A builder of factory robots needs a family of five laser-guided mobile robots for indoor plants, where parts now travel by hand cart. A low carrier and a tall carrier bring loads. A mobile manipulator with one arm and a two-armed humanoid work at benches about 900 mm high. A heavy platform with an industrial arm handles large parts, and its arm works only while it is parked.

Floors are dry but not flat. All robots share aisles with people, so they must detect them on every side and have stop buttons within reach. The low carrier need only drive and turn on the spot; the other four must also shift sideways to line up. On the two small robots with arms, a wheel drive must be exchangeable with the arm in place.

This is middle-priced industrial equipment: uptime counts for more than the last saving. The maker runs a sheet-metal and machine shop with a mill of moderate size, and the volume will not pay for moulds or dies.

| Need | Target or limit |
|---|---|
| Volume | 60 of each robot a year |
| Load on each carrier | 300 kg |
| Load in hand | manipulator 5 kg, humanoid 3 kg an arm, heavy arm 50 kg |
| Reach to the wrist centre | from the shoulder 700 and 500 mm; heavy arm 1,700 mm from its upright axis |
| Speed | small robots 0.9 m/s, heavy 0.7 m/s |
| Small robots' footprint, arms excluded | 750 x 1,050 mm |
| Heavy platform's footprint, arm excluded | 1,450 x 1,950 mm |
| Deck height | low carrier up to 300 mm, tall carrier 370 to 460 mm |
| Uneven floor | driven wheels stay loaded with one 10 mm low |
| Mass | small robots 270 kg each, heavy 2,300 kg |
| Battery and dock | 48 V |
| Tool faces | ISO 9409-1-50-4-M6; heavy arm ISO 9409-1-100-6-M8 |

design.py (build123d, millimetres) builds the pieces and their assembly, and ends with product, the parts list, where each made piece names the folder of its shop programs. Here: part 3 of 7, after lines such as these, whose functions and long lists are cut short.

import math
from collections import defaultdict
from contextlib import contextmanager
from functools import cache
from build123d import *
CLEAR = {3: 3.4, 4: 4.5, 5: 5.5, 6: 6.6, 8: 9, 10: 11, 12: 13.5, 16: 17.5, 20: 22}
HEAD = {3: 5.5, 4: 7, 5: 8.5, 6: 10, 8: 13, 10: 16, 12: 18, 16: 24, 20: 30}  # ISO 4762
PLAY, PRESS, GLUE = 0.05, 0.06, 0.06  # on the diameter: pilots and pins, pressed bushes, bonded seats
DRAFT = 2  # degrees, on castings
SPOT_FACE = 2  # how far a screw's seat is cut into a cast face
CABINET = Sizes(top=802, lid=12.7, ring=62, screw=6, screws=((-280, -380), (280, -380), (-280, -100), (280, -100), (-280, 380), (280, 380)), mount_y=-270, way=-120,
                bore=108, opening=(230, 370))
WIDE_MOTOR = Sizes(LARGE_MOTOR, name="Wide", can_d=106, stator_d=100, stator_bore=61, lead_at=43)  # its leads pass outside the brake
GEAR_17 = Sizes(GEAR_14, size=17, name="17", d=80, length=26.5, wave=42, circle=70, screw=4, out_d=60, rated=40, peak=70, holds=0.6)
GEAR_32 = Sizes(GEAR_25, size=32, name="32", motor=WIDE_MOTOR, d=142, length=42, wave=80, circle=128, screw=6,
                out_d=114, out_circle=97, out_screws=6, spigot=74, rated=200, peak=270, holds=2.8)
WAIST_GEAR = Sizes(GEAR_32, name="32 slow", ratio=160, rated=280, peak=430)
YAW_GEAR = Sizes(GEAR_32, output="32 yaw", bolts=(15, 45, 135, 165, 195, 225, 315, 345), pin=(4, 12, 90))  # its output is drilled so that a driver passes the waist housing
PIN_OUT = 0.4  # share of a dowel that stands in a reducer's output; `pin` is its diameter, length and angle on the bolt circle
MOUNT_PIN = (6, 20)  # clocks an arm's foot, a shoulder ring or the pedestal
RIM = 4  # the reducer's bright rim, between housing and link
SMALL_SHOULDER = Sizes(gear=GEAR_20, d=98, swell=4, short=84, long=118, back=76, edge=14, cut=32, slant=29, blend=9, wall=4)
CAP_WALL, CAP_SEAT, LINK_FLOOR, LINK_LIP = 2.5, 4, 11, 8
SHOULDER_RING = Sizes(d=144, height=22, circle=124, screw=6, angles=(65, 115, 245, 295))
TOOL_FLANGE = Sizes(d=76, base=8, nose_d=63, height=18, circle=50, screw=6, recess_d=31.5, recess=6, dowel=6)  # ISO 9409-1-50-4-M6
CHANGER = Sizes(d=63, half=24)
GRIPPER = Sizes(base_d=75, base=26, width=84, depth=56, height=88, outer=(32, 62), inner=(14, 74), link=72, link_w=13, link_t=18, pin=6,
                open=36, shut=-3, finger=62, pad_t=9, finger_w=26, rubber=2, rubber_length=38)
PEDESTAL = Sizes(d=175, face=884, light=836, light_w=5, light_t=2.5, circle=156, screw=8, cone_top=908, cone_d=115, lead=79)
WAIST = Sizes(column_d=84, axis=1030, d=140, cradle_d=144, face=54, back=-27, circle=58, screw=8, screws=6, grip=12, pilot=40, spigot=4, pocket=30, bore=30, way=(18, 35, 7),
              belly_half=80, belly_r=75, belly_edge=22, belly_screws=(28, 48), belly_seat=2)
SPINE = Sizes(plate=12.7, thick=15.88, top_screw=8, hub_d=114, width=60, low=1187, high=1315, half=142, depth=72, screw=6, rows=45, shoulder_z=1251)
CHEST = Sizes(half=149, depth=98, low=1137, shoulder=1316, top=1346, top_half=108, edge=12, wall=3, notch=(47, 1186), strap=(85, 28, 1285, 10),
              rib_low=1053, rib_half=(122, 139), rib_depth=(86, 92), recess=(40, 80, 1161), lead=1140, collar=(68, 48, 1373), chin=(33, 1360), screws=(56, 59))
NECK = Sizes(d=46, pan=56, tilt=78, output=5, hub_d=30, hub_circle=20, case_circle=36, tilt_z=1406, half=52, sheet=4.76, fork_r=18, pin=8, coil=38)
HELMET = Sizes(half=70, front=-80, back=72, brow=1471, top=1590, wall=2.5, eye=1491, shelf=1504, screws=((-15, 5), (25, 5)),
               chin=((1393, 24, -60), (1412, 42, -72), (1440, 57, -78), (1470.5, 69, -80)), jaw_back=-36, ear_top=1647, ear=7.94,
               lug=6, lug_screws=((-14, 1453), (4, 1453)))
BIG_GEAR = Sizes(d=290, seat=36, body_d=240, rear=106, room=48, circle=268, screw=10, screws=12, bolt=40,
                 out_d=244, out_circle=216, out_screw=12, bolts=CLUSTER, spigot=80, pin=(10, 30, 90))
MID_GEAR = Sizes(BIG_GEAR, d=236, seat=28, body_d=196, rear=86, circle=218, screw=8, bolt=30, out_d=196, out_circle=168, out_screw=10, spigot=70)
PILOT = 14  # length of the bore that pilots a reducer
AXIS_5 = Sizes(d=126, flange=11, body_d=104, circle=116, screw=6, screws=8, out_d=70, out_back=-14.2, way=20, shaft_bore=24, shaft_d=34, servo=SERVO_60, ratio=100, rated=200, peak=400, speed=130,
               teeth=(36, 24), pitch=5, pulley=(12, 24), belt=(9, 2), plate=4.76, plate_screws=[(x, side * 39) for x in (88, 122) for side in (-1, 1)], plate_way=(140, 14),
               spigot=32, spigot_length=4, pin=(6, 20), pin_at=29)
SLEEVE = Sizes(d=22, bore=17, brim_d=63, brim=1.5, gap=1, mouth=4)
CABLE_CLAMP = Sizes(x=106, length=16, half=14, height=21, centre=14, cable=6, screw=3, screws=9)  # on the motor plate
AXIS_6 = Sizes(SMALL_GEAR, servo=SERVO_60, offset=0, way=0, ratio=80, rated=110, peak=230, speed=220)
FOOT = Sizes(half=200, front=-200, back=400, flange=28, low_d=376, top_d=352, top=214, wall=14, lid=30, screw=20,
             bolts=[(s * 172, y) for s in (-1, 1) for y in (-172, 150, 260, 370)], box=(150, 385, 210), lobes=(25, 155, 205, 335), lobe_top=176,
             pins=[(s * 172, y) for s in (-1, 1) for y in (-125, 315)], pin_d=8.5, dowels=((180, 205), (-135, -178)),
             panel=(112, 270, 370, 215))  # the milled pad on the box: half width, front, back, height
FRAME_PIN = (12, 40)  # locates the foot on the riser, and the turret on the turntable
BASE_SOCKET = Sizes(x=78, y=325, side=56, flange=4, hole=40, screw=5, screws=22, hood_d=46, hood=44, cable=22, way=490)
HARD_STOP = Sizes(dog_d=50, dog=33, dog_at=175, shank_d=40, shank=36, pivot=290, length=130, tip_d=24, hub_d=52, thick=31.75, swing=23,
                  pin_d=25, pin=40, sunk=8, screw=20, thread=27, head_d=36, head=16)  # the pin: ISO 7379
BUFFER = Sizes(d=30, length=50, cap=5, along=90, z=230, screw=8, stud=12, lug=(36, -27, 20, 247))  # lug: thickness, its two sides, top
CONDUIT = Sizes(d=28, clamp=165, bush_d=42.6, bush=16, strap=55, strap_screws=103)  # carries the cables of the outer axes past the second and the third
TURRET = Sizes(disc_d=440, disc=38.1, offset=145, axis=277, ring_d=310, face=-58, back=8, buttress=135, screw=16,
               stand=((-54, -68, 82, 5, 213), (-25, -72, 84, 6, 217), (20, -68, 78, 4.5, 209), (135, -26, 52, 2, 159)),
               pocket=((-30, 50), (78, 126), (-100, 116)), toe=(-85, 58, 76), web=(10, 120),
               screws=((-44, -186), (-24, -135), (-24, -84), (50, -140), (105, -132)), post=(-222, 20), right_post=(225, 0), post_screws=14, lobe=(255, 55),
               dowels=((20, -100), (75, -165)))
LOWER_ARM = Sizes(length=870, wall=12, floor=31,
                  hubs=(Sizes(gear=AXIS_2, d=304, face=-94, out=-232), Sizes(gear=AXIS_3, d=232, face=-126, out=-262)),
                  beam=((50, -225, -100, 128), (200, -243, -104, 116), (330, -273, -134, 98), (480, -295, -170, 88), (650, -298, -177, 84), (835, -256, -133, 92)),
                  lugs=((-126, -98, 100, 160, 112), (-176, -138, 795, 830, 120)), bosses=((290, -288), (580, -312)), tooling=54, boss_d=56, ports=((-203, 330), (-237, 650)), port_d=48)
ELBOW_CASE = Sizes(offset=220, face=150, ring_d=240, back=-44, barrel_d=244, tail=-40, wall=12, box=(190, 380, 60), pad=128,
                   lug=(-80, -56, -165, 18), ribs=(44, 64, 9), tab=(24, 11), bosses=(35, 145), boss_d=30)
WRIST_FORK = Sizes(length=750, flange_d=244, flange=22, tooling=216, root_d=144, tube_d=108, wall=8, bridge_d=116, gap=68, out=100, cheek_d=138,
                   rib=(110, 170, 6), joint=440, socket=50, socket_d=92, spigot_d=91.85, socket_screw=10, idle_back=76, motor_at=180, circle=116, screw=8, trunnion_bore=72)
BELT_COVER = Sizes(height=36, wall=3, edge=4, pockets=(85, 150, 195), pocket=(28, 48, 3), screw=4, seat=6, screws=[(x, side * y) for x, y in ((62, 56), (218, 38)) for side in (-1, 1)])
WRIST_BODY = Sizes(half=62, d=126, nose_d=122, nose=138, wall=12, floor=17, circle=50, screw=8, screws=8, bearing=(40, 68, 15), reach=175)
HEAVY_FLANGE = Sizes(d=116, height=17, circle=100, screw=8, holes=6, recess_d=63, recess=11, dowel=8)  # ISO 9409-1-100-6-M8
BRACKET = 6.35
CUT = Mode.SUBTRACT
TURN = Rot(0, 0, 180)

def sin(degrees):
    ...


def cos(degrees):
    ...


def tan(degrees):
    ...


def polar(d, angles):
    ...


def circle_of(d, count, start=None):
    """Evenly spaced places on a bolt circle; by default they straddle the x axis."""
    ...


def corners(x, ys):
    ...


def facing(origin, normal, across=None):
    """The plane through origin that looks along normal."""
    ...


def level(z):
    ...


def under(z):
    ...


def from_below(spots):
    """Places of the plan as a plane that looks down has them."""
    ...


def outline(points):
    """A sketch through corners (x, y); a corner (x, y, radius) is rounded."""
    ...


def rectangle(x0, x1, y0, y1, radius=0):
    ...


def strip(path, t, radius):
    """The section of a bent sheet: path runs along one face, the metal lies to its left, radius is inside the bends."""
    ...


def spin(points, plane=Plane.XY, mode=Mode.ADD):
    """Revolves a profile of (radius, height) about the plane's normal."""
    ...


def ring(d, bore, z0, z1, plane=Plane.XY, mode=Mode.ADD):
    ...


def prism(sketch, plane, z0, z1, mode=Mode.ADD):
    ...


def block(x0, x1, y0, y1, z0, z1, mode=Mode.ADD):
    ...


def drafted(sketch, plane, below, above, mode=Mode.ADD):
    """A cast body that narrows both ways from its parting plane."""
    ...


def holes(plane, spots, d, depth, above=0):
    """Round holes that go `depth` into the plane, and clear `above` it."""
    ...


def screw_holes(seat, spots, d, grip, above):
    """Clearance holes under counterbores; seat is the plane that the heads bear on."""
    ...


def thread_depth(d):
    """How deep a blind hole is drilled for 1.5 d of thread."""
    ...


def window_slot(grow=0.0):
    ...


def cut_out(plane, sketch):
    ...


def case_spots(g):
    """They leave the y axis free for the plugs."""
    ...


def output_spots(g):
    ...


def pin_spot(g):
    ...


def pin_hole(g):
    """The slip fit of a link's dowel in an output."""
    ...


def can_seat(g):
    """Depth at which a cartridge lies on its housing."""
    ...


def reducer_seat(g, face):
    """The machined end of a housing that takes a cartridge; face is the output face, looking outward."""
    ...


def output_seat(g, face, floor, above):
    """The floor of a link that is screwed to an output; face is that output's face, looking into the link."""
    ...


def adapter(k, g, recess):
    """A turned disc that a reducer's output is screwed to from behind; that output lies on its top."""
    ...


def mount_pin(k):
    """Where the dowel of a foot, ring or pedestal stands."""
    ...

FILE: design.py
@cache
def make_shoulder_ring():
    k = SHOULDER_RING
    with BuildPart() as disc:
        adapter(k, SMALL_SHOULDER.gear, 2)
        screw_holes(level(k.height - k.screw - 1), polar(k.circle, k.angles), k.screw, k.height, k.height)
        holes(level(k.height), [mount_pin(k)], MOUNT_PIN[0], k.height)
    return disc.part


@cache
def make_tool_flange():
    """ISO 9409-1-50-4-M6; the dowel stands in place of one of the output's four screws."""
    k, g = TOOL_FLANGE, GEAR_17
    nose, bore, recess = k.nose_d / 2, g.spigot / 2, k.recess_d / 2
    with BuildPart() as flange:
        spin([(bore + 0.5, 0), (k.d / 2, 0), (k.d / 2, k.base - 2), (k.d / 2 - 2, k.base), (nose, k.base), (nose, k.height - 0.5), (nose - 0.5, k.height),
              (recess + 0.3, k.height), (recess, k.height - 0.3), (recess, k.height - k.recess), (bore, k.height - k.recess), (bore, 0.5)])
        screw_holes(level(LINK_FLOOR - SPOT_FACE), output_spots(g)[1:], g.out_screw, k.height, k.height)
        holes(level(k.height), [(k.circle / 2, 0)], k.dowel, k.height)
        holes(level(k.height), [pin_spot(g)], g.pin[0], k.height)
        holes(level(k.height), circle_of(k.circle, 4), k.screw, k.height)
    return flange.part


# ================================================================ tool changer and gripper, bought
@cache
def make_changer(tool_side):
    """The two halves couple at z = 0."""
    k, way = TOOL_FLANGE, 1 if tool_side else -1
    with BuildPart() as half:
        ring(CHANGER.d, 30.2 if tool_side else 10, *sorted((0, way * CHANGER.half)))
        if not tool_side:
            ring(30, 10, 0, 12)  # locking spigot
            ring(k.recess_d - PLAY, 10, -CHANGER.half - 4, -CHANGER.half)
            holes(under(-CHANGER.half), [(k.circle / 2, 0)], k.dowel + PLAY, 6.5)
        screw_holes(facing((0, 0, way * (CHANGER.half - 12)), (0, 0, -way)), circle_of(k.circle, 4), k.screw, 12, 12)
    return half.part


def knuckle_planes():
    return [facing((side * x, 0, z), (0, -side, 0), (side, 0, 0)) for side in (-1, 1) for x, z in (GRIPPER.outer, GRIPPER.inner)]


@cache
def make_gripper_body():
    k, half = GRIPPER, GRIPPER.width / 2
    with BuildPart() as body:
        spin([(0, 0), (k.base_d / 2, 0, 3), (k.base_d / 2, k.base), (0, k.base)])
        prism(outline([(-30, k.base), (30, k.base), (half, 48, 8), (half, 72, 8), (22, k.height, 4), (-22, k.height, 4), (-half, 72, 8), (-half, 48, 8)]),
              Plane.XZ, -k.depth / 2, k.depth / 2)
        block(-k.width, k.width, -k.link_t / 2 - 0.2, k.link_t / 2 + 0.2, 52, k.height, CUT)
        for plane in knuckle_planes():
            ring(k.pin + 0.1, 0, -k.link_t / 2 - 4, k.link_t / 2 + 4, plane, CUT)
        holes(under(0), circle_of(TOOL_FLANGE.circle, 4), TOOL_FLANGE.screw, 14)
    return body.part


@cache
def make_gripper_palm():
    k = GRIPPER
    with BuildPart() as palm:
        prism(rectangle(-5, 5, -k.depth / 2 + 4, k.depth / 2 - 4, 2), Plane.XY, 0, 6)
    return palm.part


@cache
def make_gripper_link(geared):
    """From its knuckle at the origin along y. The two inner links mesh by their sectors."""
    # The sectors' teeth are left off
    k = GRIPPER
    with BuildPart() as link:
        with BuildSketch(level(-k.link_t / 2)):
            with Locations((0, k.link / 2)):
                SlotCenterToCenter(k.link, k.link_w, rotation=90)
        extrude(amount=k.link_t)
        if geared:
            prism(outline([(0, 0), *polar(2 * k.inner[0] - 1, range(165, 230, 10))]), Plane.XY, -k.link_t / 2, k.link_t / 2)
        for y in (0, k.link):
            ring(k.pin, 0, -k.link_t / 2 - 3.5, k.link_t / 2 + 3.5, facing((0, y, 0), (0, 0, 1)))
    return link.part


@cache
def make_gripper_finger():
    """Drawn from the pin of the outer link; the links keep its pad parallel."""
    k = GRIPPER
    dx, dy = k.inner[0] - k.outer[0], k.inner[1] - k.outer[1]
    pad = dx - 9
    with BuildPart() as finger:
        prism(outline([(8, -8, 5), (8, 14, 10), (pad + k.pad_t + 6, 36, 12), (pad + k.pad_t, k.finger + dy, 3), (pad, k.finger + dy, 1), (pad, dy - 8, 4)]),
              Plane.XY, -k.finger_w / 2, k.finger_w / 2)
        block(pad, 10, -10, dy + k.link_w / 2 + 1, -k.link_t / 2 - 0.2, k.link_t / 2 + 0.2, CUT)
        holes(level(k.finger_w / 2), [(0, 0), (dx, dy)], k.pin + 0.1, k.finger_w)
        add(make_gripper_pad(), mode=CUT)
    return finger.part


@cache
def make_gripper_pad():
    """Let into the finger's face."""
    k = GRIPPER
    face, tip = k.inner[0] - k.outer[0] - 9, k.finger + k.inner[1] - k.outer[1] - 2
    with BuildPart() as pad:
        block(face, face + k.rubber, tip - k.rubber_length, tip, -k.finger_w / 2, k.finger_w / 2)
    return pad.part


# ================================================================ waist, torso and head: heights are from the floor
def waist_face():
    return facing((WAIST.face, 0, WAIST.axis), (1, 0, 0))


def belly_screw_planes(radius):
    return [facing((0, -radius * cos(angle), WAIST.axis + radius * sin(angle)), (0, -cos(angle), sin(angle))) for angle in WAIST.belly_screws]


@cache
def make_pedestal():
    k, r, bore, top = PEDESTAL, PEDESTAL.d / 2, CABINET.bore / 2, PEDESTAL.face - RIM
    with BuildPart() as pedestal:
        spin([(bore, CABINET.top), (r, CABINET.top), (r, top - 0.5), (r - 0.5, top), (bore, top)])
        reducer_seat(GEAR_32, level(k.face))
        ring(k.d + 2, k.d - 2 * k.light_t, k.light - k.light_w / 2, k.light + k.light_w / 2, mode=CUT)
        holes(under(CABINET.top), circle_of(k.circle, 4), k.screw, thread_depth(k.screw))
        holes(under(CABINET.top), from_below([mount_pin(k)]), MOUNT_PIN[0], MOUNT_PIN[1] / 2 + 3)
        holes(under(CABINET.top), [(0, -k.lead)], CLEAR[6], k.light + 4 - CABINET.top)  # the light's lead
        holes(facing((0, r, k.light), (0, 1, 0)), [(0, 0)], 4, r - k.lead)
    return pedestal.part


def column_spots():
    return circle_of(WAIST.circle, WAIST.screws)


def column_pin():
    return WAIST.circle / 2, 0


@cache
def make_waist_cone():
    """Piloted on the yaw output; its spigot pilots the waist housing."""
    k, w, g, low, top = PEDESTAL, WAIST, YAW_GEAR, PEDESTAL.face - RIM + 1, PEDESTAL.cone_top
    room, recess, spigot, bore = g.d / 2 + 1.5, g.spigot / 2, (w.pilot - PLAY) / 2, w.bore / 2
    with BuildPart() as cone:
        spin([(room, low), (k.d / 2, low), (k.d / 2, low + 4), (k.cone_d / 2, top), (spigot, top), (spigot, top + w.spigot - 0.5), (spigot - 0.5, top + w.spigot),
              (bore + 1, top + w.spigot), (bore, top + w.spigot - 1), (bore, k.face + w.spigot), (recess, k.face + w.spigot), (recess, k.face + 0.5), (recess + 0.5, k.face), (room, k.face)])
        screw_holes(level(top - 7), output_spots(g), g.out_screw, top - k.face, 7)
        screw_holes(under(top - w.grip), column_spots(), w.screw, w.grip, w.screw)
        holes(under(k.face), from_below([pin_spot(g)]), g.pin[0], g.pin[1] - 2)
        holes(level(top), [column_pin()], MOUNT_PIN[0], top - k.face)
    return cone.part


def waist_axis():
    """Through the yaw axis, looking along the pitch axis: the waist housing's parting."""
    return facing((0, 0, WAIST.axis), (1, 0, 0))


@cache
def waist_skin(stock):
    """Ring and column; the column's top is hollowed round the reducer in front of the ring, and runs on with the ring's draft behind it."""
    k, r, reach = WAIST, WAIST.d / 2, WAIST.column_d / 2 + 1
    seat, bore, cradle, lean = k.face - can_seat(WAIST_GEAR) + stock, (WIDE_MOTOR.can_d + PLAY) / 2 - stock, k.cradle_d / 2 - stock, tan(DRAFT)
    cast, rear = lean * bool(stock), r + k.back * lean
    with BuildPart() as skin:
        ring(k.column_d, 0, PEDESTAL.cone_top, k.axis - bore)
        spin([(0, k.back), (rear + 1, k.back), (rear + 1 + (reach + k.back) * lean, -reach), (0, -reach)], waist_axis(), CUT)
        spin([(0, seat), (cradle - (reach - seat) * cast, seat), (cradle, reach), (0, reach)], waist_axis(), CUT)
        spin([(0, k.back), (rear, k.back), (r, 0), (r - seat * lean, seat), (0, seat)], waist_axis())
        spin([(0, k.back), (bore, k.back), *([(bore + k.back * cast, 0)] if stock else []), (bore + (k.back + seat) * cast, seat), (0, seat)], waist_axis(), CUT)
    return skin.part


@cache
def make_waist_housing():
    """One casting: the column, and the ring that pilots the can of the pitch cartridge."""
    k, g, foot, (way, lean, crossing) = WAIST, WAIST_GEAR, under(PEDESTAL.cone_top), WAIST.way
    seat, bore, pilot = waist_face().offset(-can_seat(g)), (g.motor.can_d + PLAY) / 2, k.pilot / 2
    with BuildPart() as housing:
        add(waist_skin(0))
        spin([(0, 0), (bore + 0.5, 0), (bore, -0.5), (0, -0.5)], seat, CUT)
        holes(seat, case_spots(g), g.screw, thread_depth(g.screw) + 4)
        spin([(0, 0), (pilot + 0.5, 0), (pilot, -0.5), (pilot, -k.pocket), (0, -k.pocket)], foot, CUT)
        holes(foot, column_spots(), k.screw, thread_depth(k.screw) + 6)
        holes(foot, [column_pin()], MOUNT_PIN[0], MOUNT_PIN[1] / 2 + 3)
        holes(facing((0, 0, PEDESTAL.cone_top + crossing), (sin(lean), 0, -cos(lean)), (0, 1, 0)), [(0, 0)], way, k.column_d)
        for turn in (Location(), TURN):
            for plane in belly_screw_planes(k.d / 2):
                holes(Plane(turn * plane.location), [(0, 0)], 3, 10)
    return housing.part


def belly_drum(inside, mode):
    k = WAIST
    r, half, edge = k.belly_r - inside, k.belly_half - inside, k.belly_edge - inside
    spin([(0, -half), (r, -half, edge), (r, half, edge), (0, half)], waist_axis(), mode)


@cache
def make_belly_shell():
    k = WAIST
    with BuildPart() as shell:
        belly_drum(0, Mode.ADD)
        belly_drum(CAP_WALL, CUT)
        for plane in belly_screw_planes(k.d / 2):
            ring(11, CLEAR[3], 0, k.belly_r - k.d / 2 - 1, plane)
            screw_holes(plane.offset(k.belly_seat), [(0, 0)], 3, k.belly_seat, 10)
        block(-k.d, k.d, -0.2, k.d, 0, SPINE.low, CUT)
        holes(level(k.axis - 30), [(0, 0)], k.column_d + 1, k.belly_r)
        for side in (-1, 1):  # the spine swings in here, under the chest
            block(side * (k.face - 3), side * k.d, -k.d, k.d, CHEST.rib_low - 2, SPINE.low, CUT)
    return shell.part


def spine_spots():
    return [(WAIST.face + SPINE.thick / 2, SPINE.rows * k / 3) for k in (-3, -1, 1, 3)]


@cache
def make_spine():
    """Drawn in y and z about the pitch axis"""
    k, g, top = SPINE, WAIST_GEAR, SPINE.low - WAIST.axis
    with BuildPart() as spine:
        prism(outline([(-k.width / 2, 0), (k.width / 2, 0), (k.width / 2, 85, 30), (58, top - 30, 20), (58, top), (-58, top), (-58, top - 30, 20), (-k.width / 2, 85, 30)]),
              Plane.XY, 0, k.thick)
        ring(k.hub_d, 0, 0, k.thick)
        holes(level(k.thick), [(0, 0)], g.spigot, k.thick)
        holes(level(k.thick), [pin_spot(g)], g.pin[0], k.thick)
        screw_holes(level(k.thick - g.out_screw - 1), output_spots(g), g.out_screw, k.thick, g.out_screw + 1)
        holes(facing((0, top, k.thick / 2), (0, 1, 0)), [(y, 0) for _, y in spine_spots()], k.top_screw, thread_depth(k.top_screw))
    return spine.part


@cache
def make_beam_plate(upper):
    """Top and bottom of the shoulder beam"""
    k, half, top = SPINE, SPINE.half - SPINE.plate, level(SPINE.plate)
    with BuildPart() as plate:
        prism(rectangle(-half, half, -k.depth, k.depth), Plane.XY, 0, k.plate)
        for side in (-1, 1):
            holes(facing((side * half, 0, k.plate / 2), (side, 0, 0)), corners(k.rows, [0]), k.screw, thread_depth(k.screw))
        if upper:
            holes(top, circle_of(NECK.case_circle, 4), CLEAR[3], k.plate)
            holes(top, corners(CHEST.screws[0], (-CHEST.screws[1], CHEST.screws[1])), 4, k.plate)
            holes(top, [(-38, 0)], 16, k.plate)
        else:
            holes(top, spine_spots(), CLEAR[k.top_screw], k.plate)
            prism(rectangle(-100, 20, -40, 40, 15), top, -k.plate, 0, CUT)
            holes(top, [(92, 0)], 36, k.plate)
    return plate.part


def cheek_spots():
    rise = (SPINE.high - SPINE.low - SPINE.plate) / 2
    return corners(rise, (-SPINE.rows, SPINE.rows))


@cache
def make_beam_cheek():
    """End of the shoulder beam; x is up, and z = 0 its outer face"""
    k, d, half = SPINE, SPINE.screw, (SPINE.high - SPINE.low) / 2
    with BuildPart() as cheek:
        prism(rectangle(-half - 0.5, half + 0.5, -k.depth, k.depth, 3), Plane.XY, -k.plate, 0)
        holes(Plane.XY, [(0, 0)], 60, k.plate)
        holes(Plane.XY, polar(SHOULDER_RING.circle, SHOULDER_RING.angles), SHOULDER_RING.screw, k.plate)
        holes(Plane.XY, [mount_pin(SHOULDER_RING)], MOUNT_PIN[0], k.plate)
        screw_holes(level(-d - 0.5), cheek_spots(), d, k.plate, d + 0.5)
    return cheek.part


@cache
def chest_body(inside):
    """The front half of the chest, or the room that lies so far inside it."""
    k, past = CHEST, inside - 0.2
    with BuildPart() as body:
        half, slant = k.half - inside, 0.4 * inside
        prism(outline([(-half, k.low + inside), (half, k.low + inside), (half, k.shoulder - slant), (k.top_half - slant, k.top - inside),
                       (slant - k.top_half, k.top - inside), (-half, k.shoulder - slant)]), Plane.XZ, -past, k.depth - inside)
        chamfer(body.faces().sort_by(Axis.Y)[0].edges().filter_by(lambda e: e.center().Z > k.low + 10), k.edge - slant)
        sections = []
        for z, wide, deep in zip((k.rib_low - inside, k.low + inside), k.rib_half, k.rib_depth):
            x, y = wide - inside, deep - inside
            sections.append(level(z) * outline([(-x, past), (-x, -y, 20 - inside), (x, -y, 20 - inside), (x, past)]))
        loft(sections)
        x, y, top = k.collar
        prism(outline([(inside - x, past), (inside - x, inside - y, 14), (x - inside, inside - y, 14), (x - inside, past)]), Plane.XY, k.top - inside, top - inside)
        prism(rectangle(-k.notch[0] - inside, k.notch[0] + inside, k.low - 20, k.notch[1] + inside, 10), Plane.XZ, k.rib_depth[1] + 1 - inside, 2 * k.depth, CUT)
        block(-k.recess[0] - inside, k.recess[0] + inside, -2 * k.depth, inside - k.recess[1], 0, k.recess[2] + inside, CUT)
    return body.part


@cache
def make_chest_shell():
    k = CHEST
    x, width, low, rise = k.strap
    with BuildPart() as shell:
        add(chest_body(0))
        for side in (-1, 1):
            prism(outline([(-0.2, k.top + rise), (-k.depth + 8, k.top + rise, 10), (-k.depth - 5, k.top - 10, 10), (-k.depth - 5, low + 6), (-k.depth + 1, low), (-0.2, low)]),
                  Plane.YZ, side * x - width / 2, side * x + width / 2)
        add(chest_body(k.wall), mode=CUT)
        spots = corners(k.screws[0], [-k.screws[1]])
        for at in spots:
            ring(14, 0, SPINE.high, k.top - 1, facing((*at, 0), (0, 0, 1)))
        screw_holes(level(SPINE.high + CAP_SEAT), spots, 4, CAP_SEAT, 40)
        holes(facing((k.half + 1, 0, SPINE.shoulder_z), (1, 0, 0)), [(0, 0)], SHOULDER_RING.d + 1.5, 14)
        holes(facing((-k.half - 1, 0, SPINE.shoulder_z), (-1, 0, 0)), [(0, 0)], SHOULDER_RING.d + 1.5, 14)
        holes(level(k.collar[2]), [(0, 0)], NECK.d + 26, k.wall)
        prism(rectangle(-k.chin[0], k.chin[0], k.chin[1], k.collar[2] + 20, 8), Plane.XZ, 0, k.depth, CUT)  # room for the chin when the head nods
        holes(facing((0, -k.recess[1], k.lead), (0, -1, 0)), [(0, 0)], 6, k.wall)  # the light's lead
    return shell.part


@cache
def make_chest_light():
    with BuildPart() as light:
        prism(rectangle(1 - CHEST.recess[0], CHEST.recess[0] - 1, -46, -1), Plane.XY, 0, 2)
    return light.part


@cache
def make_neck_servo(length):
    """z = 0 is the output face."""
    k = NECK
    with BuildPart() as case:
        ring(k.d, 0, -k.output - length, -k.output)
        holes(level(-k.output), [(0, 0)], k.hub_d + 0.2, 6.2)
        holes(under(-k.output - length), circle_of(k.case_circle, 4), 3, 9)
        holes(under(-k.output - length), [(0, 0)], k.pin + GLUE, 9)
    return case.part


@cache
def make_neck_output():
    with BuildPart() as hub:
        ring(NECK.hub_d, 0, -NECK.output - 6, 0)
        holes(Plane.XY, circle_of(NECK.hub_circle, 4), 3, 8)
    return hub.part


def neck_base():
    return SPINE.high + NECK.pan + NECK.output


@cache
def make_neck_fork():
    k, low, top = NECK, neck_base(), NECK.tilt_z + NECK.fork_r
    with BuildPart() as fork:
        prism(strip([(-k.half, top), (-k.half, low), (k.half, low), (k.half, top)], k.sheet, 1.5 * k.sheet), Plane.XZ, -k.fork_r, k.fork_r)
        prism(outline([(-k.fork_r, low), (k.fork_r, low), (k.fork_r, top, k.fork_r), (-k.fork_r, top, k.fork_r)]), Plane.YZ, -k.half, k.half, Mode.INTERSECT)
        holes(under(low), circle_of(k.hub_circle, 4), CLEAR[3], k.sheet)
        holes(facing((k.half, 0, k.tilt_z), (1, 0, 0)), circle_of(k.hub_circle, 4), CLEAR[3], k.sheet)
        holes(facing((-k.half, 0, k.tilt_z), (-1, 0, 0)), [(0, 0)], k.pin + 0.3, k.sheet)
    return fork.part


def tilt_back():
    return NECK.half - NECK.sheet - NECK.output - NECK.tilt


@cache
def make_head_bracket():
    """Screwed to the back of the tilt servo; carries camera, helmet and mask"""
    k, x, top, r = NECK, tilt_back() - NECK.sheet, HELMET.shelf + NECK.sheet, NECK.d / 2
    with BuildPart() as bracket:
        prism(strip([(45, top), (x, top), (x, k.tilt_z - r)], k.sheet, 1.5 * k.sheet), Plane.XZ, -30, 70)
        prism(outline([(-r, k.tilt_z - r, r), (r, k.tilt_z - r, r), (r, k.tilt_z + 30), (30, top - 25), (30, top), (-70, top), (-70, top - 25), (-46, top - 25), (-r, k.tilt_z + 30)]),
              Plane.YZ, -k.half, k.half, Mode.INTERSECT)
        seat = facing((x, 0, k.tilt_z), (-1, 0, 0))
        for side in (-1, 1):  # a tongue carries the camera
            block(side * 26, side * k.half, -46, -80, k.tilt_z, top, CUT)
        holes(seat, circle_of(k.case_circle, 4), CLEAR[3], k.sheet)
        holes(seat, [(0, 0)], k.pin + 1, k.sheet)
        holes(level(top), HELMET.screws, 4, k.sheet)
        holes(Plane.YZ.offset(tilt_back()), HELMET.lug_screws, 4, k.sheet)
        holes(level(top), corners(16, [head_camera_y()]), CLEAR[3], k.sheet)
    return bracket.part


def head_camera_y():
    return HELMET.front + HELMET.wall + 17


@cache
def make_head_camera():
    """z = 0 is its top."""
    with BuildPart() as camera:
        prism(rectangle(-45, 45, -26, 0, 8), Plane.XZ, -12, 16.5)
        holes(Plane.XY, corners(16, [0]), 3, 8)
    return camera.part


@cache
def helmet_body(inside):
    k = HELMET
    with BuildPart() as body:
        prism(outline([(k.front + inside, k.brow - inside), (k.back - inside, k.brow - inside), (k.back - inside, k.top - inside, 45 - inside),
                       (k.front + 12 + inside, k.top - inside, 30 - inside), (k.front + inside, k.eye + 35, 60)]), Plane.YZ, inside - k.half, k.half - inside)
        fillet([e for e in body.edges() if abs(e.center().X) > k.half - inside - 1 and e.center().Z > k.brow + 1], 10 - inside)
    return body.part


@cache
def make_helmet():
    k, seat = HELMET, HELMET.shelf + NECK.sheet
    with BuildPart() as helmet:
        add(helmet_body(0))
        add(helmet_body(k.wall), mode=CUT)
        for at in k.screws:
            ring(13, 0, seat, k.top - 1, facing((*at, 0), (0, 0, 1)))
        screw_holes(level(seat + CAP_SEAT), k.screws, 4, CAP_SEAT, k.top - seat)
        cut_out(facing((0, k.front, k.eye), (0, -1, 0)), window_slot())
    return helmet.part


@cache
def jaw(inside):
    k = HELMET
    rows = [(z + inside * (z == k.chin[0][0]), half - inside, front + inside) for z, half, front in k.chin]
    with BuildPart() as body:
        loft([level(z) * rectangle(-half, half, front, 40, radius - inside) for (z, half, front), radius in zip(rows, (18, 22, 20, 11))])
    return body.part


@cache
def make_face_mask():
    k, x, (y, z) = HELMET, tilt_back() - NECK.sheet, HELMET.lug_screws[-1]
    with BuildPart(mode=Mode.PRIVATE) as lug:  # reaches back to the head's bracket
        block(x - k.lug, x, k.front, y + 8, z - 10, z + 10)
        add(jaw(1), mode=Mode.INTERSECT)
        holes(Plane.YZ.offset(x), k.lug_screws, CLEAR[4], k.lug)
    with BuildPart() as face:
        add(jaw(0))
        add(jaw(k.wall + 0.5), mode=CUT)
        block(-k.half, k.half, k.jaw_back, k.back, 0, k.top, CUT)
        add(lug.part)
    return face.part


@cache
def make_ear():
    """A blade on the side of the helmet; drawn in y and z."""
    k = HELMET
    with BuildPart() as ear:
        prism(outline([(-45, k.brow + 2, 6), (15, k.brow + 2, 6), (30, k.eye + 45, 20), (42, k.ear_top, 2), (30, k.ear_top, 2), (-45, k.eye + 25, 20)]), Plane.XY, 0, k.ear)
    return ear.part


# ================================================================ industrial arm: cycloidal reducers and servo motors, bought; z = 0 is the output face
def servo_spots(s):
    return circle_of(s.circle, 4)


@cache
def make_cycloid_case(a):
    s, back = a.servo, facing((0, a.offset, -a.rear), (0, 0, -1))
    with BuildPart() as case:
        body = a.body_d / 2 - 0.1
        spin([(a.way / 2, a.room - a.rear), (body - 19.8, a.room - a.rear), (body - 19.8, 5.8 - a.seat), (a.out_d / 2 + 0.2, 5.8 - a.seat), (a.out_d / 2 + 0.2, -1),
              (a.d / 2 - 1, -1), (a.d / 2, -2), (a.d / 2, -a.seat), (body, -a.seat), (body, 1 - a.rear), (body - 1, -a.rear), (a.way / 2, -a.rear)])
        screw_holes(level(-a.screw - 2), circle_of(a.circle, a.screws), a.screw, a.seat, a.screw + 2)
        holes(back, [(0, 0)], s.pilot + PLAY, 5)
        holes(back, [(0, 0)], s.shaft + 14.4, a.room)
        holes(back, servo_spots(s), s.screw, thread_depth(s.screw) + 4)
    return case.part


@cache
def make_cycloid_output(a):
    """Flange and carrier, with the cycloid discs and their crankshafts."""
    spigot, carrier, back = (a.spigot - PLAY) / 2, a.body_d / 2 - 20.1, a.room + 0.2 - a.rear
    with BuildPart() as output:
        spin([(a.way / 2, 5), (spigot - 1, 5), (spigot, 4), (spigot, 0), (a.out_d / 2, 0), (a.out_d / 2, 6 - a.seat), (carrier, 6 - a.seat), (carrier, back), (a.way / 2, back)])
        holes(Plane.XY, polar(a.out_circle, a.bolts), a.out_screw, a.seat - 7)
        pin_hole(a)
    return output.part


def keyed_bore(s):
    ring(s.shaft + GLUE, 0, 6, s.reach + 2, mode=CUT)
    block(-3, 3, 0, s.shaft / 2 + 2.7, 6, s.reach + 2, CUT)


@cache
def make_input_gear(a):
    """Keyed on the motor's shaft, with retaining compound; z = 0 is the motor's flange."""
    with BuildPart() as gear:
        ring(a.servo.shaft + 14, 0, 6, a.room)
        keyed_bore(a.servo)
    return gear.part


def servo_flange(s):
    return 2 * s.screw


@cache
def make_servo_case(s):
    half, cut = s.side / 2, s.side - s.circle * cos(45) + 1.2 * HEAD[s.screw]
    with BuildPart() as case:
        prism(rectangle(-half, half, -half, half, s.screw), Plane.XY, -servo_flange(s), 0)
        prism(outline([(-half, cut - half), (cut - half, -half), (half - cut, -half), (half, cut - half),
                       (half, half - cut), (half - cut, half), (cut - half, half), (-half, half - cut)]), Plane.XY, -s.length, -servo_flange(s))
        ring(s.pilot, 0, 0, 4)
        if hasattr(s, "pad"):
            prism(rectangle(-s.pad[0] / 2, s.pad[0] / 2, -s.pad[0] / 2, s.pad[0] / 2, 4), plug_planes(s)[0], -s.pad[1], 0)
        holes(level(4), [(0, 0)], s.shaft + 0.2, 34.2)
        holes(Plane.XY, servo_spots(s), CLEAR[s.screw], servo_flange(s))
    return case.part


def plug_planes(s):
    """Of the keyed plugs for power and encoder, and for the brake."""
    return [facing((0, s.side / 2 + rise, -depth * s.length), (0, 1, 0)) for depth, rise in ((0.68, s.pad[1] if hasattr(s, "pad") else 0), (0.22, 0))]

def plug_size(s):
    return round(0.2 * s.side)


@cache
def make_servo_plug(s):
    d = plug_size(s)
    with BuildPart() as plug:
        spin([(0, 0), (d / 2, 0), (d / 2, d, 2), (0, d)])
    return plug.part


@cache
def make_servo_shaft(s):
    with BuildPart() as shaft:
        ring(s.shaft, 0, -30, s.reach)
        block(-3, 3, 0, s.shaft / 2 + 2.5, 10, s.reach - 2)
    return shaft.part


@cache
def make_servo_encoder(s):
    with BuildPart() as encoder:
        spin([(0, -s.length), (s.cap_d / 2, -s.length), (s.cap_d / 2 - 2, -s.length - 30, 5), (0, -s.length - 30)])
    return encoder.part


def cycloid_seat(a, seat, length):
    """Pilot bore and tapped holes under a reducer's flange."""
    r = a.body_d / 2
    spin([(0, 1), (r + 1, 1), (r + 1, 0), (r, -1), (r, -length), (0, -length)], seat, CUT)
    holes(seat, circle_of(a.circle, a.screws), a.screw, thread_depth(a.screw))


# ================================================================ industrial arm: castings
def foot_panel(stock):
    half, front, back, top = FOOT.panel
    drafted(rectangle(-half, half, front, back, 14), level(FOOT.box[2]), 0, top + stock - FOOT.box[2])


def base_socket_spots():
    k = BASE_SOCKET
    return [(side * k.x + x, k.y + y) for side in (-1, 1) for x, y in corners(k.screws, (-k.screws, k.screws))]


def buffer_seat(side):
    """The drafted face of a lug, looking at the flank of the lever as that lies over."""
    k = HARD_STOP
    flank = k.swing - math.degrees(math.asin((k.hub_d - k.tip_d) / 2 / k.length))
    off = k.hub_d / 2 + BUFFER.length * cos(DRAFT) + (BUFFER.d / 2 - 2) * sin(DRAFT)
    x, y = BUFFER.along * sin(flank) + off * cos(flank), k.pivot - BUFFER.along * cos(flank) + off * sin(flank)
    return facing((side * x, y, BUFFER.z), (-side * cos(flank), -sin(flank), tan(DRAFT)), (-side * sin(flank), cos(flank), 0))


def buffer_lug(side):
    seat, high, (thick, near, far, top) = buffer_seat(side), FOOT.box[2], BUFFER.lug
    toe, base = (BUFFER.z - high) * tan(DRAFT), facing((seat.origin.X, seat.origin.Y, high), (0, 0, 1), seat.x_dir)
    drafted(rectangle(near, far, *sorted((side * toe, side * (toe - thick))), 4), base, 0, top - high)


@cache
def foot_skin():
    k, (half, back, high) = FOOT, FOOT.box
    with BuildPart() as skin:
        drafted(rectangle(-k.half, k.half, k.front, k.back, 20), Plane.XY, 0, k.flange)
        spin([(0, 0), (k.low_d / 2, 0), (k.top_d / 2, k.top), (0, k.top)])
        drafted(rectangle(-half, half, 0, back, 20), Plane.XY, 0, high)
        for x, y in polar(k.low_d - 44, k.lobes):
            spin([(0, 0), (33, 0), (26, k.lobe_top, 12), (0, k.lobe_top)], facing((x, y, 0), (0, 0, 1)))
        foot_panel(0)
        for side in (-1, 1):
            buffer_lug(side)
    return skin.part


@cache
def foot_room():
    k, (half, back, _) = FOOT, FOOT.box
    with BuildPart() as room:
        spin([(0, -1), (k.low_d / 2 - k.wall, -1), (k.top_d / 2 - k.wall, k.top - k.lid, 10), (BIG_GEAR.body_d / 2 + 3, k.top - k.lid),
              (BIG_GEAR.body_d / 2 + 3, k.top - PILOT), (0, k.top - PILOT)])
        drafted(rectangle(k.wall - half, half - k.wall, 0, back - k.wall, 10), level(-1), 0, k.top - k.lid + 1)
    return room.part


@cache
def make_heavy_foot():
    k = FOOT
    with BuildPart() as foot:
        add(foot_skin())
        add(foot_room(), mode=CUT)
        cycloid_seat(BIG_GEAR, level(k.top), PILOT)
        holes(level(k.flange), k.bolts, CLEAR[k.screw], k.flange)
        holes(level(k.flange), k.pins, k.pin_d, k.flange)  # hold it on the mill's table
        holes(level(k.flange), k.dowels, FRAME_PIN[0], k.flange)
        panel, through = level(k.panel[3]), k.panel[3] - k.top + k.lid + 1
        holes(panel, corners(BASE_SOCKET.x, [BASE_SOCKET.y]), BASE_SOCKET.hole, through)
        holes(panel, base_socket_spots(), BASE_SOCKET.screw, thread_depth(BASE_SOCKET.screw) + 1)
        holes(panel, [(0, HARD_STOP.pivot)], HARD_STOP.screw, through)
        holes(panel, [(0, HARD_STOP.pivot)], HARD_STOP.pin_d, HARD_STOP.sunk)
        for side in (-1, 1):
            holes(buffer_seat(side), [(0, 0)], BUFFER.screw, thread_depth(BUFFER.screw))
    return foot.part


@cache
def make_base_socket():
    """A flange socket for three motors; z = 0 is the panel."""
    k, half = BASE_SOCKET, BASE_SOCKET.side / 2
    with BuildPart() as socket:
        prism(rectangle(-half, half, -half, half, 5), Plane.XY, 0, k.flange)
        ring(k.hole - 1, 0, -34, 0)
        ring(k.hood_d, 0, k.flange, k.hood)  # the mated plug, whose cable leaves backward
        ring(k.cable + 8, 0, 0, k.hood_d / 2 + 14, facing((0, 0, k.hood - 18), (0, 1, 0)))
        holes(level(k.flange), corners(k.screws, (-k.screws, k.screws)), CLEAR[k.screw], k.flange)
    return socket.part


@cache
def make_stop_dog():
    """Pressed into the turntable from below; z = 0 is its shoulder."""
    k, r, shank = HARD_STOP, HARD_STOP.dog_d / 2, (HARD_STOP.shank_d + PRESS) / 2
    with BuildPart() as dog:
        spin([(0, -k.dog), (r - 1, -k.dog), (r, 1 - k.dog), (r, 0), (shank, 0), (shank, k.shank - 2), (shank - 0.5, k.shank), (0, k.shank)])
    return dog.part


@cache
def make_stop_lever():
    k = HARD_STOP
    with BuildPart() as lever:
        prism(two_circles(k.hub_d / 2, k.tip_d / 2, k.length), facing((0, 0, 0), (0, 0, 1), (0, -1, 0)), 0, k.thick)
        holes(level(k.thick), [(0, 0)], k.pin_d, k.thick)
    return lever.part


@cache
def make_shoulder_screw():
    """The lever's pivot; z = 0 is its shoulder."""
    k, r = HARD_STOP, HARD_STOP.pin_d / 2 - PLAY / 2
    with BuildPart() as screw:
        spin([(0, -k.thread), (k.screw / 2, -k.thread), (k.screw / 2, 0), (r, 0), (r, k.pin), (k.head_d / 2, k.pin), (k.head_d / 2, k.pin + k.head), (0, k.pin + k.head)])
        with BuildSketch(level(k.pin + k.head)):
            RegularPolygon(6, 6, major_radius=False)
        extrude(amount=-10, mode=CUT)
    return screw.part


@cache
def make_stop_buffer():
    """z = 0 is the lug's face."""
    k, r = BUFFER, BUFFER.d / 2
    with BuildPart() as buffer:
        spin([(0, -k.stud), (k.screw / 2, -k.stud), (k.screw / 2, 0), (r, 0), (r, k.length - k.cap), (r - 2, k.length), (0, k.length)])
    return buffer.part


@cache
def make_turntable():
    """The base of the turret, on the output of the first axis."""
    # A plate of its own, so that the turret fits the mill
    k, g, top = TURRET, BIG_GEAR, level(TURRET.disc)
    with BuildPart() as table:
        ring(k.disc_d, 0, 0, k.disc)
        prism(rectangle(-k.lobe[0], k.lobe[0], -k.lobe[1], k.lobe[1], 10), Plane.XY, 0, k.disc)
        holes(top, [(0, 0)], g.spigot, k.disc)
        holes(top, polar(g.out_circle, g.bolts), CLEAR[g.out_screw], k.disc)
        screw_holes(under(k.screw + 1), from_below(k.screws), k.screw, k.disc, k.screw + 1)
        holes(top, [(x, y + side * k.post_screws) for x, y in (k.post, k.right_post) for side in (-1, 1)], 8, k.disc)
        holes(top, [pin_spot(g)], g.pin[0], k.disc)
        holes(top, k.dowels, FRAME_PIN[0], k.disc)
        holes(top, [(0, -HARD_STOP.dog_at)], HARD_STOP.shank_d, k.disc)
        holes(top, corners(30, [CONDUIT.clamp]), 6, thread_depth(6))
    return table.part


def turret_seat():
    return facing((TURRET.face, -TURRET.offset, TURRET.axis), (-1, 0, 0), (0, -1, 0))


@cache
def turret_stand():
    """Runs out under the motor, and in a toe under the lower arm; it reaches below the sole, which is milled."""
    k, y, sections = TURRET, -TURRET.offset, []
    for x, front, back, low, top in k.stand:
        sections.append(Plane.YZ.offset(x) * outline([(y + front, k.disc - low), (y + back, k.disc - low), (y + back, top, 12), (y + front, top, 12)]))
    with BuildPart() as stand:
        loft(sections, ruled=True)
        reach, half, top = k.toe
        drafted(rectangle(y - half, y + half, k.disc - 5, top), Plane.YZ.offset((k.face + k.back) / 2), reach, 0)
    return stand.part


@cache
def turret_web():
    """Carries the front of the ring on beside the motor, and slopes down to the stand; web gives its start over the axis and the height of its end."""
    k, y, (start, end) = TURRET, -TURRET.offset, TURRET.web
    mid, r, reach = (k.face + k.back) / 2, k.ring_d / 2 - 1, k.buttress - 5
    with BuildPart() as web:
        spin([(0, 0), (r, 0), (r - (reach - mid) * tan(DRAFT), reach - mid), (0, reach - mid)], facing((mid, y, k.axis), (1, 0, 0)))
        prism(outline([(0, end), (k.buttress, end), (0, k.axis + start)]), Plane.XZ, -y, r + 1 - y, Mode.INTERSECT)
    return web.part


@cache
def turret_skin():
    k, y = TURRET, -TURRET.offset
    mid, r = (k.face + k.back) / 2, k.ring_d / 2
    parting = Plane.YZ.offset(mid)
    with BuildPart() as skin:
        half = (k.back - k.face) / 2
        spin([(0, -half), (r - half * tan(DRAFT), -half), (r, 0), (r - half * tan(DRAFT), half), (0, half)], facing((mid, y, k.axis), (1, 0, 0)))
        add(turret_stand())
        add(turret_web())
        drafted(rectangle(y - 18, y + 18, k.axis + r - 10, k.axis + r + 58, 14), parting, -20, 20)  # lifting lug
        block(-r, 2 * r, -3 * r, r, -r, k.disc, CUT)
    return skin.part


@cache
def turret_room():
    k = TURRET
    with BuildPart() as room:
        r, parting, end = BIG_GEAR.body_d / 2 + 5, (k.face - k.back) / 2, k.face - k.buttress - 8
        spin([(0, -PILOT), (r, -PILOT), (r, parting), (r + (parting - end) * tan(DRAFT), end), (0, end)], turret_seat())
    return room.part


@cache
def turret_pocket():
    """Takes the mass out of the stand, from the side that the lower arm hides"""
    k, y = TURRET, -TURRET.offset
    with BuildPart() as pocket:
        (front, back), (low, top), (x0, x1) = k.pocket
        drafted(rectangle(y + front, y + back, low, top, 10), Plane.YZ.offset((k.face + k.back) / 2), x0, x1)
    return pocket.part


@cache
def make_turret():
    k = TURRET
    with BuildPart() as turret:
        add(turret_skin())
        add(turret_room(), mode=CUT)
        add(turret_pocket(), mode=CUT)
        cycloid_seat(BIG_GEAR, turret_seat(), PILOT)
        holes(under(k.disc), from_below(k.screws), k.screw, thread_depth(k.screw))
        holes(under(k.disc), from_below(k.dowels), FRAME_PIN[0], FRAME_PIN[1] / 2 + 4)
    return turret.part


def elbow_seats():
    """Under the flanges of the third and the fourth reducer; z runs along the forearm."""
    k = ELBOW_CASE
    return facing((LOWER_ARM.hubs[1].face + MID_GEAR.seat, 0, 0), (-1, 0, 0), (0, -1, 0)), facing((0, k.offset, k.face - MID_GEAR.seat), (0, 0, 1))


def elbow_pad(side):
    return facing((side * ELBOW_CASE.pad, ELBOW_CASE.offset, 0), (side, 0, 0))


@cache
def elbow_skin():
    k, (third, fourth) = ELBOW_CASE, elbow_seats()
    front, r, deep = fourth.origin.Z, k.barrel_d / 2, k.back - third.origin.X
    with BuildPart() as skin:
        spin([(0, 0), (k.ring_d / 2, 0), (k.ring_d / 2, 4 - deep), (k.ring_d / 2 - 18, -deep), (0, -deep)], third)
        spin([(0, k.tail), (r + 2, k.tail), (r + 3.5, 0), (r - 0.5, front), (0, front)], facing((0, k.offset, 0), (0, 0, 1)))
        drafted(rectangle(third.origin.X + 4, k.back, 60, k.offset - 40, 8), Plane.XY, k.tail + 4, front - 24)
        drafted(rectangle(-k.box[0] / 2, k.box[0] / 2, k.offset, k.box[1], 10), Plane.XY, k.tail + 2, k.box[2])
        for side in (-1, 1):
            ring(62, 0, -20, 0, elbow_pad(side))
            drafted(rectangle(side * k.ribs[0], side * k.ribs[1], k.offset + 90, k.box[1] - 4, 4), level(k.box[2] - 4), 0, k.ribs[2] + 4)  # beside the window
        drafted(rectangle(-k.tab[0], k.tab[0], k.box[1] - k.tab[1], k.box[1] - 4, 3), level(k.box[2] - 4), 0, k.ribs[2] + 4)  # over the window
        drafted(rectangle(*k.lug[:3], 10 - k.ring_d / 2, 6), Plane.XY, -k.lug[3], k.lug[3])
        for x, y in polar(k.barrel_d + 8, k.bosses):
            for height in (k.tail + 6, k.box[2] - 14):
                spin([(0, 0), (k.boss_d / 2, 0), (k.boss_d / 2 - abs(height) * tan(DRAFT), height), (0, height)], facing((x, k.offset + y, 0), (0, 0, 1)))
    return skin.part


def elbow_window():
    k = ELBOW_CASE
    return rectangle(-38, 38, k.offset + k.barrel_d / 2 + 5, k.box[1] - k.wall - 2, 5)


@cache
def elbow_room():
    k, (third, fourth) = ELBOW_CASE, elbow_seats()
    r, front = MID_GEAR.body_d / 2, fourth.origin.Z
    with BuildPart() as room:
        ring(MID_GEAR.body_d + 5, 0, third.origin.X - k.back - 3, -PILOT, third)
        spin([(0, k.tail - 1), (k.barrel_d / 2 - k.wall, k.tail - 1), (k.barrel_d / 2 - k.wall, front - 44), (r + 2.5, front - 28), (r + 2.5, front - PILOT), (0, front - PILOT)],
             facing((0, k.offset, 0), (0, 0, 1)))
        drafted(rectangle(k.wall - k.box[0] / 2, k.box[0] / 2 - k.wall, k.offset + 30, k.box[1] - k.wall, 6), Plane.XY, k.tail - 1, k.box[2] - k.wall)
        drafted(elbow_window(), level(k.box[2] - k.wall - 2), 0, k.wall + 3)
    return room.part


@cache
def make_elbow_case():
    with BuildPart() as case:
        add(elbow_skin())
        add(elbow_room(), mode=CUT)
        for seat in elbow_seats():
            cycloid_seat(MID_GEAR, seat, PILOT)
        for side in (-1, 1):
            holes(elbow_pad(side), corners(16, [0]), 6, thread_depth(6))
        holes(strap_seat(), corners(CONDUIT.strap_screws, [0]), 6, thread_depth(6) + 2)
    return case.part


def strap_seat():
    return facing((0, ELBOW_CASE.offset - CONDUIT.strap, ELBOW_CASE.tail), (0, 0, -1))


@cache
def make_tail_strap():
    """Crosses the elbow's open tail and carries the conduit's last clamp"""
    x = CONDUIT.strap_screws + 10
    with BuildPart() as strap:
        prism(outline([(-x, -10, 6), (-22, -40, 6), (22, -40, 6), (x, -10, 6), (x, 10, 6), (22, 40, 6), (-22, 40, 6), (-x, 10, 6)]), Plane.XY, 0, BRACKET)
        holes(level(BRACKET), corners(CONDUIT.strap_screws, [0]), CLEAR[6], BRACKET)
        holes(level(BRACKET), [(0, -30), (0, 30)], 6, BRACKET)
    return strap.part


def fork_face(side):
    """The outer face of a cheek, at the fifth axis; x points back along the forearm."""
    return facing((side * WRIST_FORK.out, 0, WRIST_FORK.length), (side, 0, 0), (0, 0, -1))


def trunnion_spots():
    return circle_of(WRIST_FORK.circle, 4)


def two_circles(r, small, apart):
    """The outline round a circle at the origin and a smaller one along x."""
    lean = math.degrees(math.asin((r - small) / apart))
    near, far = ([(x + radius * sin(lean), side * radius * cos(lean)) for side in (-1, 1)] for x, radius in ((0, r), (apart, small)))
    with BuildSketch(mode=Mode.PRIVATE) as sketch:
        with BuildLine():
            Line(near[0], far[0])
            ThreePointArc(far[0], (apart + small, 0), far[1])
            Line(far[1], near[1])
            ThreePointArc(near[1], (-r, 0), near[0])
        make_face()
    return sketch.sketch


def cheek_outline(inside=0.0):
    k, r, small = WRIST_FORK, WRIST_FORK.cheek_d / 2 - inside, WRIST_FORK.bridge_d / 2 - inside
    return two_circles(r, small, k.motor_at)


def socket_seats():
    """Under the heads of the screws that hold the fork in the tube"""
    k = WRIST_FORK
    return [facing((side * (k.tube_d / 2 - 1), 0, k.joint - k.socket / 2), (side, 0, 0), (0, 0, 1)) for side in (-1, 1)]


def socket_spots():
    return corners(11, [0])


@cache
def tube_skin():
    k, tube = WRIST_FORK, WRIST_FORK.tube_d / 2
    with BuildPart() as skin:
        spin([(0, 0), (k.flange_d / 2, 0), (k.flange_d / 2, k.flange - 3), (k.root_d / 2, k.flange + 2), (k.root_d / 2, 90), (tube + 2, 190), (tube + 2, 215), (tube - 1, 225),
              (tube - 1, k.joint - 70), (tube + 2, k.joint - 60), (tube + 2, k.joint), (0, k.joint)])
        reach, end, half = k.rib
        drafted(outline([(-reach, k.flange - 6), (reach, k.flange - 6), (reach, k.flange + 4), (tube, end), (-tube, end), (-reach, k.flange + 4)]), Plane.XZ, -half, half)
    return skin.part


@cache
def tube_room():
    k, root, tube, pilot = WRIST_FORK, WRIST_FORK.root_d / 2 - WRIST_FORK.wall, WRIST_FORK.socket_d / 2 - 2, MID_GEAR.spigot / 2 - 3
    with BuildPart() as room:
        spin([(0, 0), (pilot, 0), (pilot, k.flange - 4), (root - 12, k.flange - 2), (root, k.flange + 10), (root, 90), (tube + 2, 190), (tube, 225), (tube, k.joint), (0, k.joint)])
    return room.part


@cache
def make_wrist_tube():
    # Tube and fork are two castings, so that each fits the mill
    k = WRIST_FORK
    with BuildPart() as tube:
        add(tube_skin())
        add(tube_room(), mode=CUT)
        output_seat(MID_GEAR, Plane.XY, k.flange, 4)
        holes(level(k.flange + 2), circle_of(k.tooling, 2), CLEAR[6], k.flange + 2)  # hold it on the mill's table
        r = k.socket_d / 2
        spin([(0, k.joint - k.socket), (r, k.joint - k.socket), (r, k.joint - 1), (r + 1, k.joint), (0, k.joint)], mode=CUT)
        for seat in socket_seats():
            screw_holes(seat, socket_spots(), k.socket_screw, 14, 4)
    return tube.part


@cache
def fork_skin():
    k, tube, bridge = WRIST_FORK, WRIST_FORK.tube_d / 2, WRIST_FORK.length - WRIST_FORK.motor_at
    with BuildPart() as skin:
        prism(cheek_outline(), fork_face(1), -2 * k.out, 0)
        lean = k.cheek_d * tan(DRAFT)
        prism(outline([(k.gap, 0), (k.gap + lean, k.cheek_d), (-k.gap - lean, k.cheek_d), (-k.gap, 0), (-k.gap - lean, -k.cheek_d), (k.gap + lean, -k.cheek_d)]),
              Plane.XY, 0, 2 * k.length, CUT)
        ring(k.bridge_d - 1, 0, -k.gap - 10, k.gap + 10, facing((0, 0, bridge), (1, 0, 0)))
        slope = Vector(k.idle_back - k.out, 0, k.motor_at - k.cheek_d / 2).normalized()
        for side in (-1, 1):  # the idle cheek runs out into the tube
            split(bisect_by=Plane((-k.out, 0, k.length - k.cheek_d / 2), z_dir=(slope.Z, -side * tan(DRAFT), -slope.X)))
        spin([(0, k.joint), (tube + 2, k.joint), (tube + 2, k.joint + 6), (tube - 1, k.joint + 16), (tube - 1, bridge), (0, bridge)])
    return skin.part


@cache
def fork_room():
    k, bridge = WRIST_FORK, WRIST_FORK.length - WRIST_FORK.motor_at
    with BuildPart() as room:
        bore, tube = k.socket_d / 2 - 12, k.tube_d / 2 - k.wall - 1
        spin([(0, k.joint - k.socket), (bore, k.joint - k.socket), (bore, k.joint + 4), (tube, k.joint + 30), (tube, bridge), (0, bridge)])
        ring(k.bridge_d - 2 * k.wall - 2, 0, k.wall + 18 - k.idle_back, k.out + 1, facing((0, 0, bridge), (1, 0, 0)))
    return room.part


@cache
def make_wrist_fork():
    k, cheek = WRIST_FORK, WRIST_FORK.out - WRIST_FORK.gap
    with BuildPart() as fork:
        add(fork_skin())
        ring(k.spigot_d, 0, k.joint - k.socket + 2, k.joint)
        add(fork_room(), mode=CUT)
        for seat in socket_seats():
            holes(seat, socket_spots(), k.socket_screw, 25)
        for side, bore in ((1, AXIS_5.body_d), (-1, k.trunnion_bore)):
            holes(fork_face(side), [(0, 0)], bore, cheek + 1)
        holes(fork_face(-1), trunnion_spots(), k.screw, thread_depth(k.screw))
        holes(fork_face(1), circle_of(AXIS_5.circle, AXIS_5.screws) + AXIS_5.plate_screws, AXIS_5.screw, thread_depth(AXIS_5.screw) + 3)
        holes(fork_face(1), BELT_COVER.screws, BELT_COVER.screw, thread_depth(BELT_COVER.screw) + 4)
    return fork.part


def wrist_side(side):
    return facing((side * WRIST_BODY.half, 0, 0), (side, 0, 0), (0, 0, -1))


@cache
def wrist_skin():
    k = WRIST_BODY
    with BuildPart() as skin:
        ring(k.d, 0, -2 * k.half, 0, wrist_side(1))
        ring(k.nose_d, 0, 0, k.nose)
    return skin.part


@cache
def wrist_room():
    k = WRIST_BODY
    with BuildSketch(mode=Mode.PRIVATE) as plug_room:
        Circle(AXIS_6.body_d / 2 + 1.5)
        Rectangle(2 * (k.half - k.floor - 1), k.d, mode=Mode.INTERSECT)
    with BuildPart() as room:
        prism(plug_room.sketch, Plane.XY, 10, 30)
        ring(k.d - 2 * k.wall, 0, k.floor - 2 * k.half, -k.floor, wrist_side(1))
        ring(AXIS_6.body_d + 3, 0, 30, k.nose - PILOT)
    return room.part


@cache
def make_wrist_body():
    k = WRIST_BODY
    with BuildPart() as body:
        add(wrist_skin())
        add(wrist_room(), mode=CUT)
        holes(level(k.nose), [(0, 0)], AXIS_6.body_d, PILOT + 1)
        holes(level(k.nose), circle_of(AXIS_6.circle, AXIS_6.screws), AXIS_6.screw, thread_depth(AXIS_6.screw))
        holes(wrist_side(-1), [(0, 0)], k.bearing[1], k.floor + 1)
        r = AXIS_5.spigot / 2
        spin([(0, 0), (r + 0.5, 0), (r, -0.5), (r, -k.floor - 1), (0, -k.floor - 1)], wrist_side(1), CUT)
        holes(wrist_side(1), [(AXIS_5.pin_at, 0)], AXIS_5.pin[0], k.floor + 1)
        screw_holes(facing((k.half - k.floor + SPOT_FACE, 0, 0), (-1, 0, 0), (0, 0, -1)), circle_of(k.circle, k.screws), k.screw, k.floor, SPOT_FACE + 2)
    return body.part


@cache
def make_trunnion():
    """Closes the idle cheek and carries the wrist's second bearing; z = 0 is the cheek's face."""
    k, (bore, _, width) = WRIST_FORK, WRIST_BODY.bearing
    pilot, seat, shoulder = (k.trunnion_bore - PLAY) / 2, bore / 2 + 0.005, WRIST_BODY.half - k.out
    with BuildPart() as trunnion:
        spin([(0, 14), (k.cheek_d / 2 - 5, 14), (k.cheek_d / 2 - 1, 10), (k.cheek_d / 2 - 1, 0), (pilot, 0), (pilot, -11), (pilot - 1, -12), (seat + 4, -12), (seat + 4, shoulder),
              (seat, shoulder), (seat, shoulder - width + 1), (seat - 0.5, shoulder - width), (0, shoulder - width)])
        screw_holes(level(5), trunnion_spots(), k.screw, 5, 9)
    return trunnion.part


@cache
def make_heavy_flange():
    """ISO 9409-1-100-6-M8."""
    k, r = HEAVY_FLANGE, HEAVY_FLANGE.d / 2
    with BuildPart() as flange:
        spin([(10, 0), (r, 0), (r, k.height - 1), (r - 1, k.height), (k.recess_d / 2 + 0.5, k.height), (k.recess_d / 2, k.height - 0.5),
              (k.recess_d / 2, k.height - k.recess), (10, k.height - k.recess)])
        holes(level(k.height - k.recess), polar(AXIS_6.out_circle, AXIS_6.bolts), CLEAR[AXIS_6.out_screw], k.height)
        holes(level(k.height - k.recess), [pin_spot(AXIS_6)], AXIS_6.pin[0], k.height)
        holes(level(k.height), [(k.circle / 2, 0)], k.dowel, k.height)
        holes(level(k.height), circle_of(k.circle, k.holes), k.screw, k.height)
    return flange.part


# The drive of the fifth axis; z = 0 is the cheek's face, and x points to the motor
@cache
def make_bend_reducer():
    a, face = AXIS_5, WRIST_FORK.gap - WRIST_FORK.out
    body, room, bore = (a.body_d - PLAY) / 2, a.out_d / 2 + 0.2, a.shaft_d / 2 + 0.2
    with BuildPart() as case:
        spin([(bore, a.flange), (a.d / 2, a.flange), (a.d / 2, 0), (body, 0), (body, face + 1), (body - 1, face), (room, face), (room, -8), (bore, -8)])
        screw_holes(level(a.flange - a.screw - 0.5), circle_of(a.circle, a.screws), a.screw, a.flange, a.screw + 0.5)
    return case.part


@cache
def make_bend_output():
    a, k, face = AXIS_5, WRIST_BODY, WRIST_BODY.half - WRIST_FORK.out
    spigot, tip = (a.spigot - PLAY / 2) / 2, face - a.spigot_length
    with BuildPart() as output:
        spin([(a.way / 2, tip), (spigot - 0.5, tip), (spigot, tip + 0.5), (spigot, face), (a.out_d / 2, face), (a.out_d / 2, a.out_back), (a.way / 2, a.out_back)])
        holes(under(face), circle_of(k.circle, k.screws), k.screw, 20)
        holes(under(face), [(a.pin_at, 0)], a.pin[0] + PLAY, PIN_OUT * a.pin[1] + 1)
    return output.part


def sleeve_top():
    return AXIS_5.pulley[1] + SLEEVE.gap + SLEEVE.brim


@cache
def make_cable_sleeve():
    """Pressed into the output up to its shoulder; it stands 1 mm clear of input shaft and pulley."""
    a, k, top = AXIS_5, SLEEVE, sleeve_top()
    seat, bore, tip = (a.way + PRESS) / 2, k.bore / 2, WRIST_BODY.half - WRIST_FORK.out - a.spigot_length
    with BuildPart() as sleeve:
        spin([(bore, tip), (seat - 0.4, tip), (seat, tip + 1), (seat, a.out_back), (k.d / 2, a.out_back), (k.d / 2, top - k.brim), (k.brim_d / 2, top - k.brim),
              (k.brim_d / 2, top - 0.5), (k.brim_d / 2 - 0.5, top), (bore + k.mouth, top), (bore + 0.3 * k.mouth, top - 0.3 * k.mouth), (bore, top - k.mouth)])
    return sleeve.part


def cable_clamp_spots():
    return [(CABLE_CLAMP.x, side * CABLE_CLAMP.screws) for side in (-1, 1)]


@cache
def make_cable_clamp():
    """z = 0 is the motor plate."""
    # Its two halves are drawn as one
    k = CABLE_CLAMP
    with BuildPart() as clamp:
        prism(rectangle(k.x - k.length / 2, k.x + k.length / 2, -k.half, k.half, 3), Plane.XY, 0, k.height)
        holes(Plane.YZ.offset(k.x + k.length / 2), [(0, k.centre)], k.cable, k.length)
        holes(level(k.height), cable_clamp_spots(), CLEAR[k.screw], k.height)
    return clamp.part
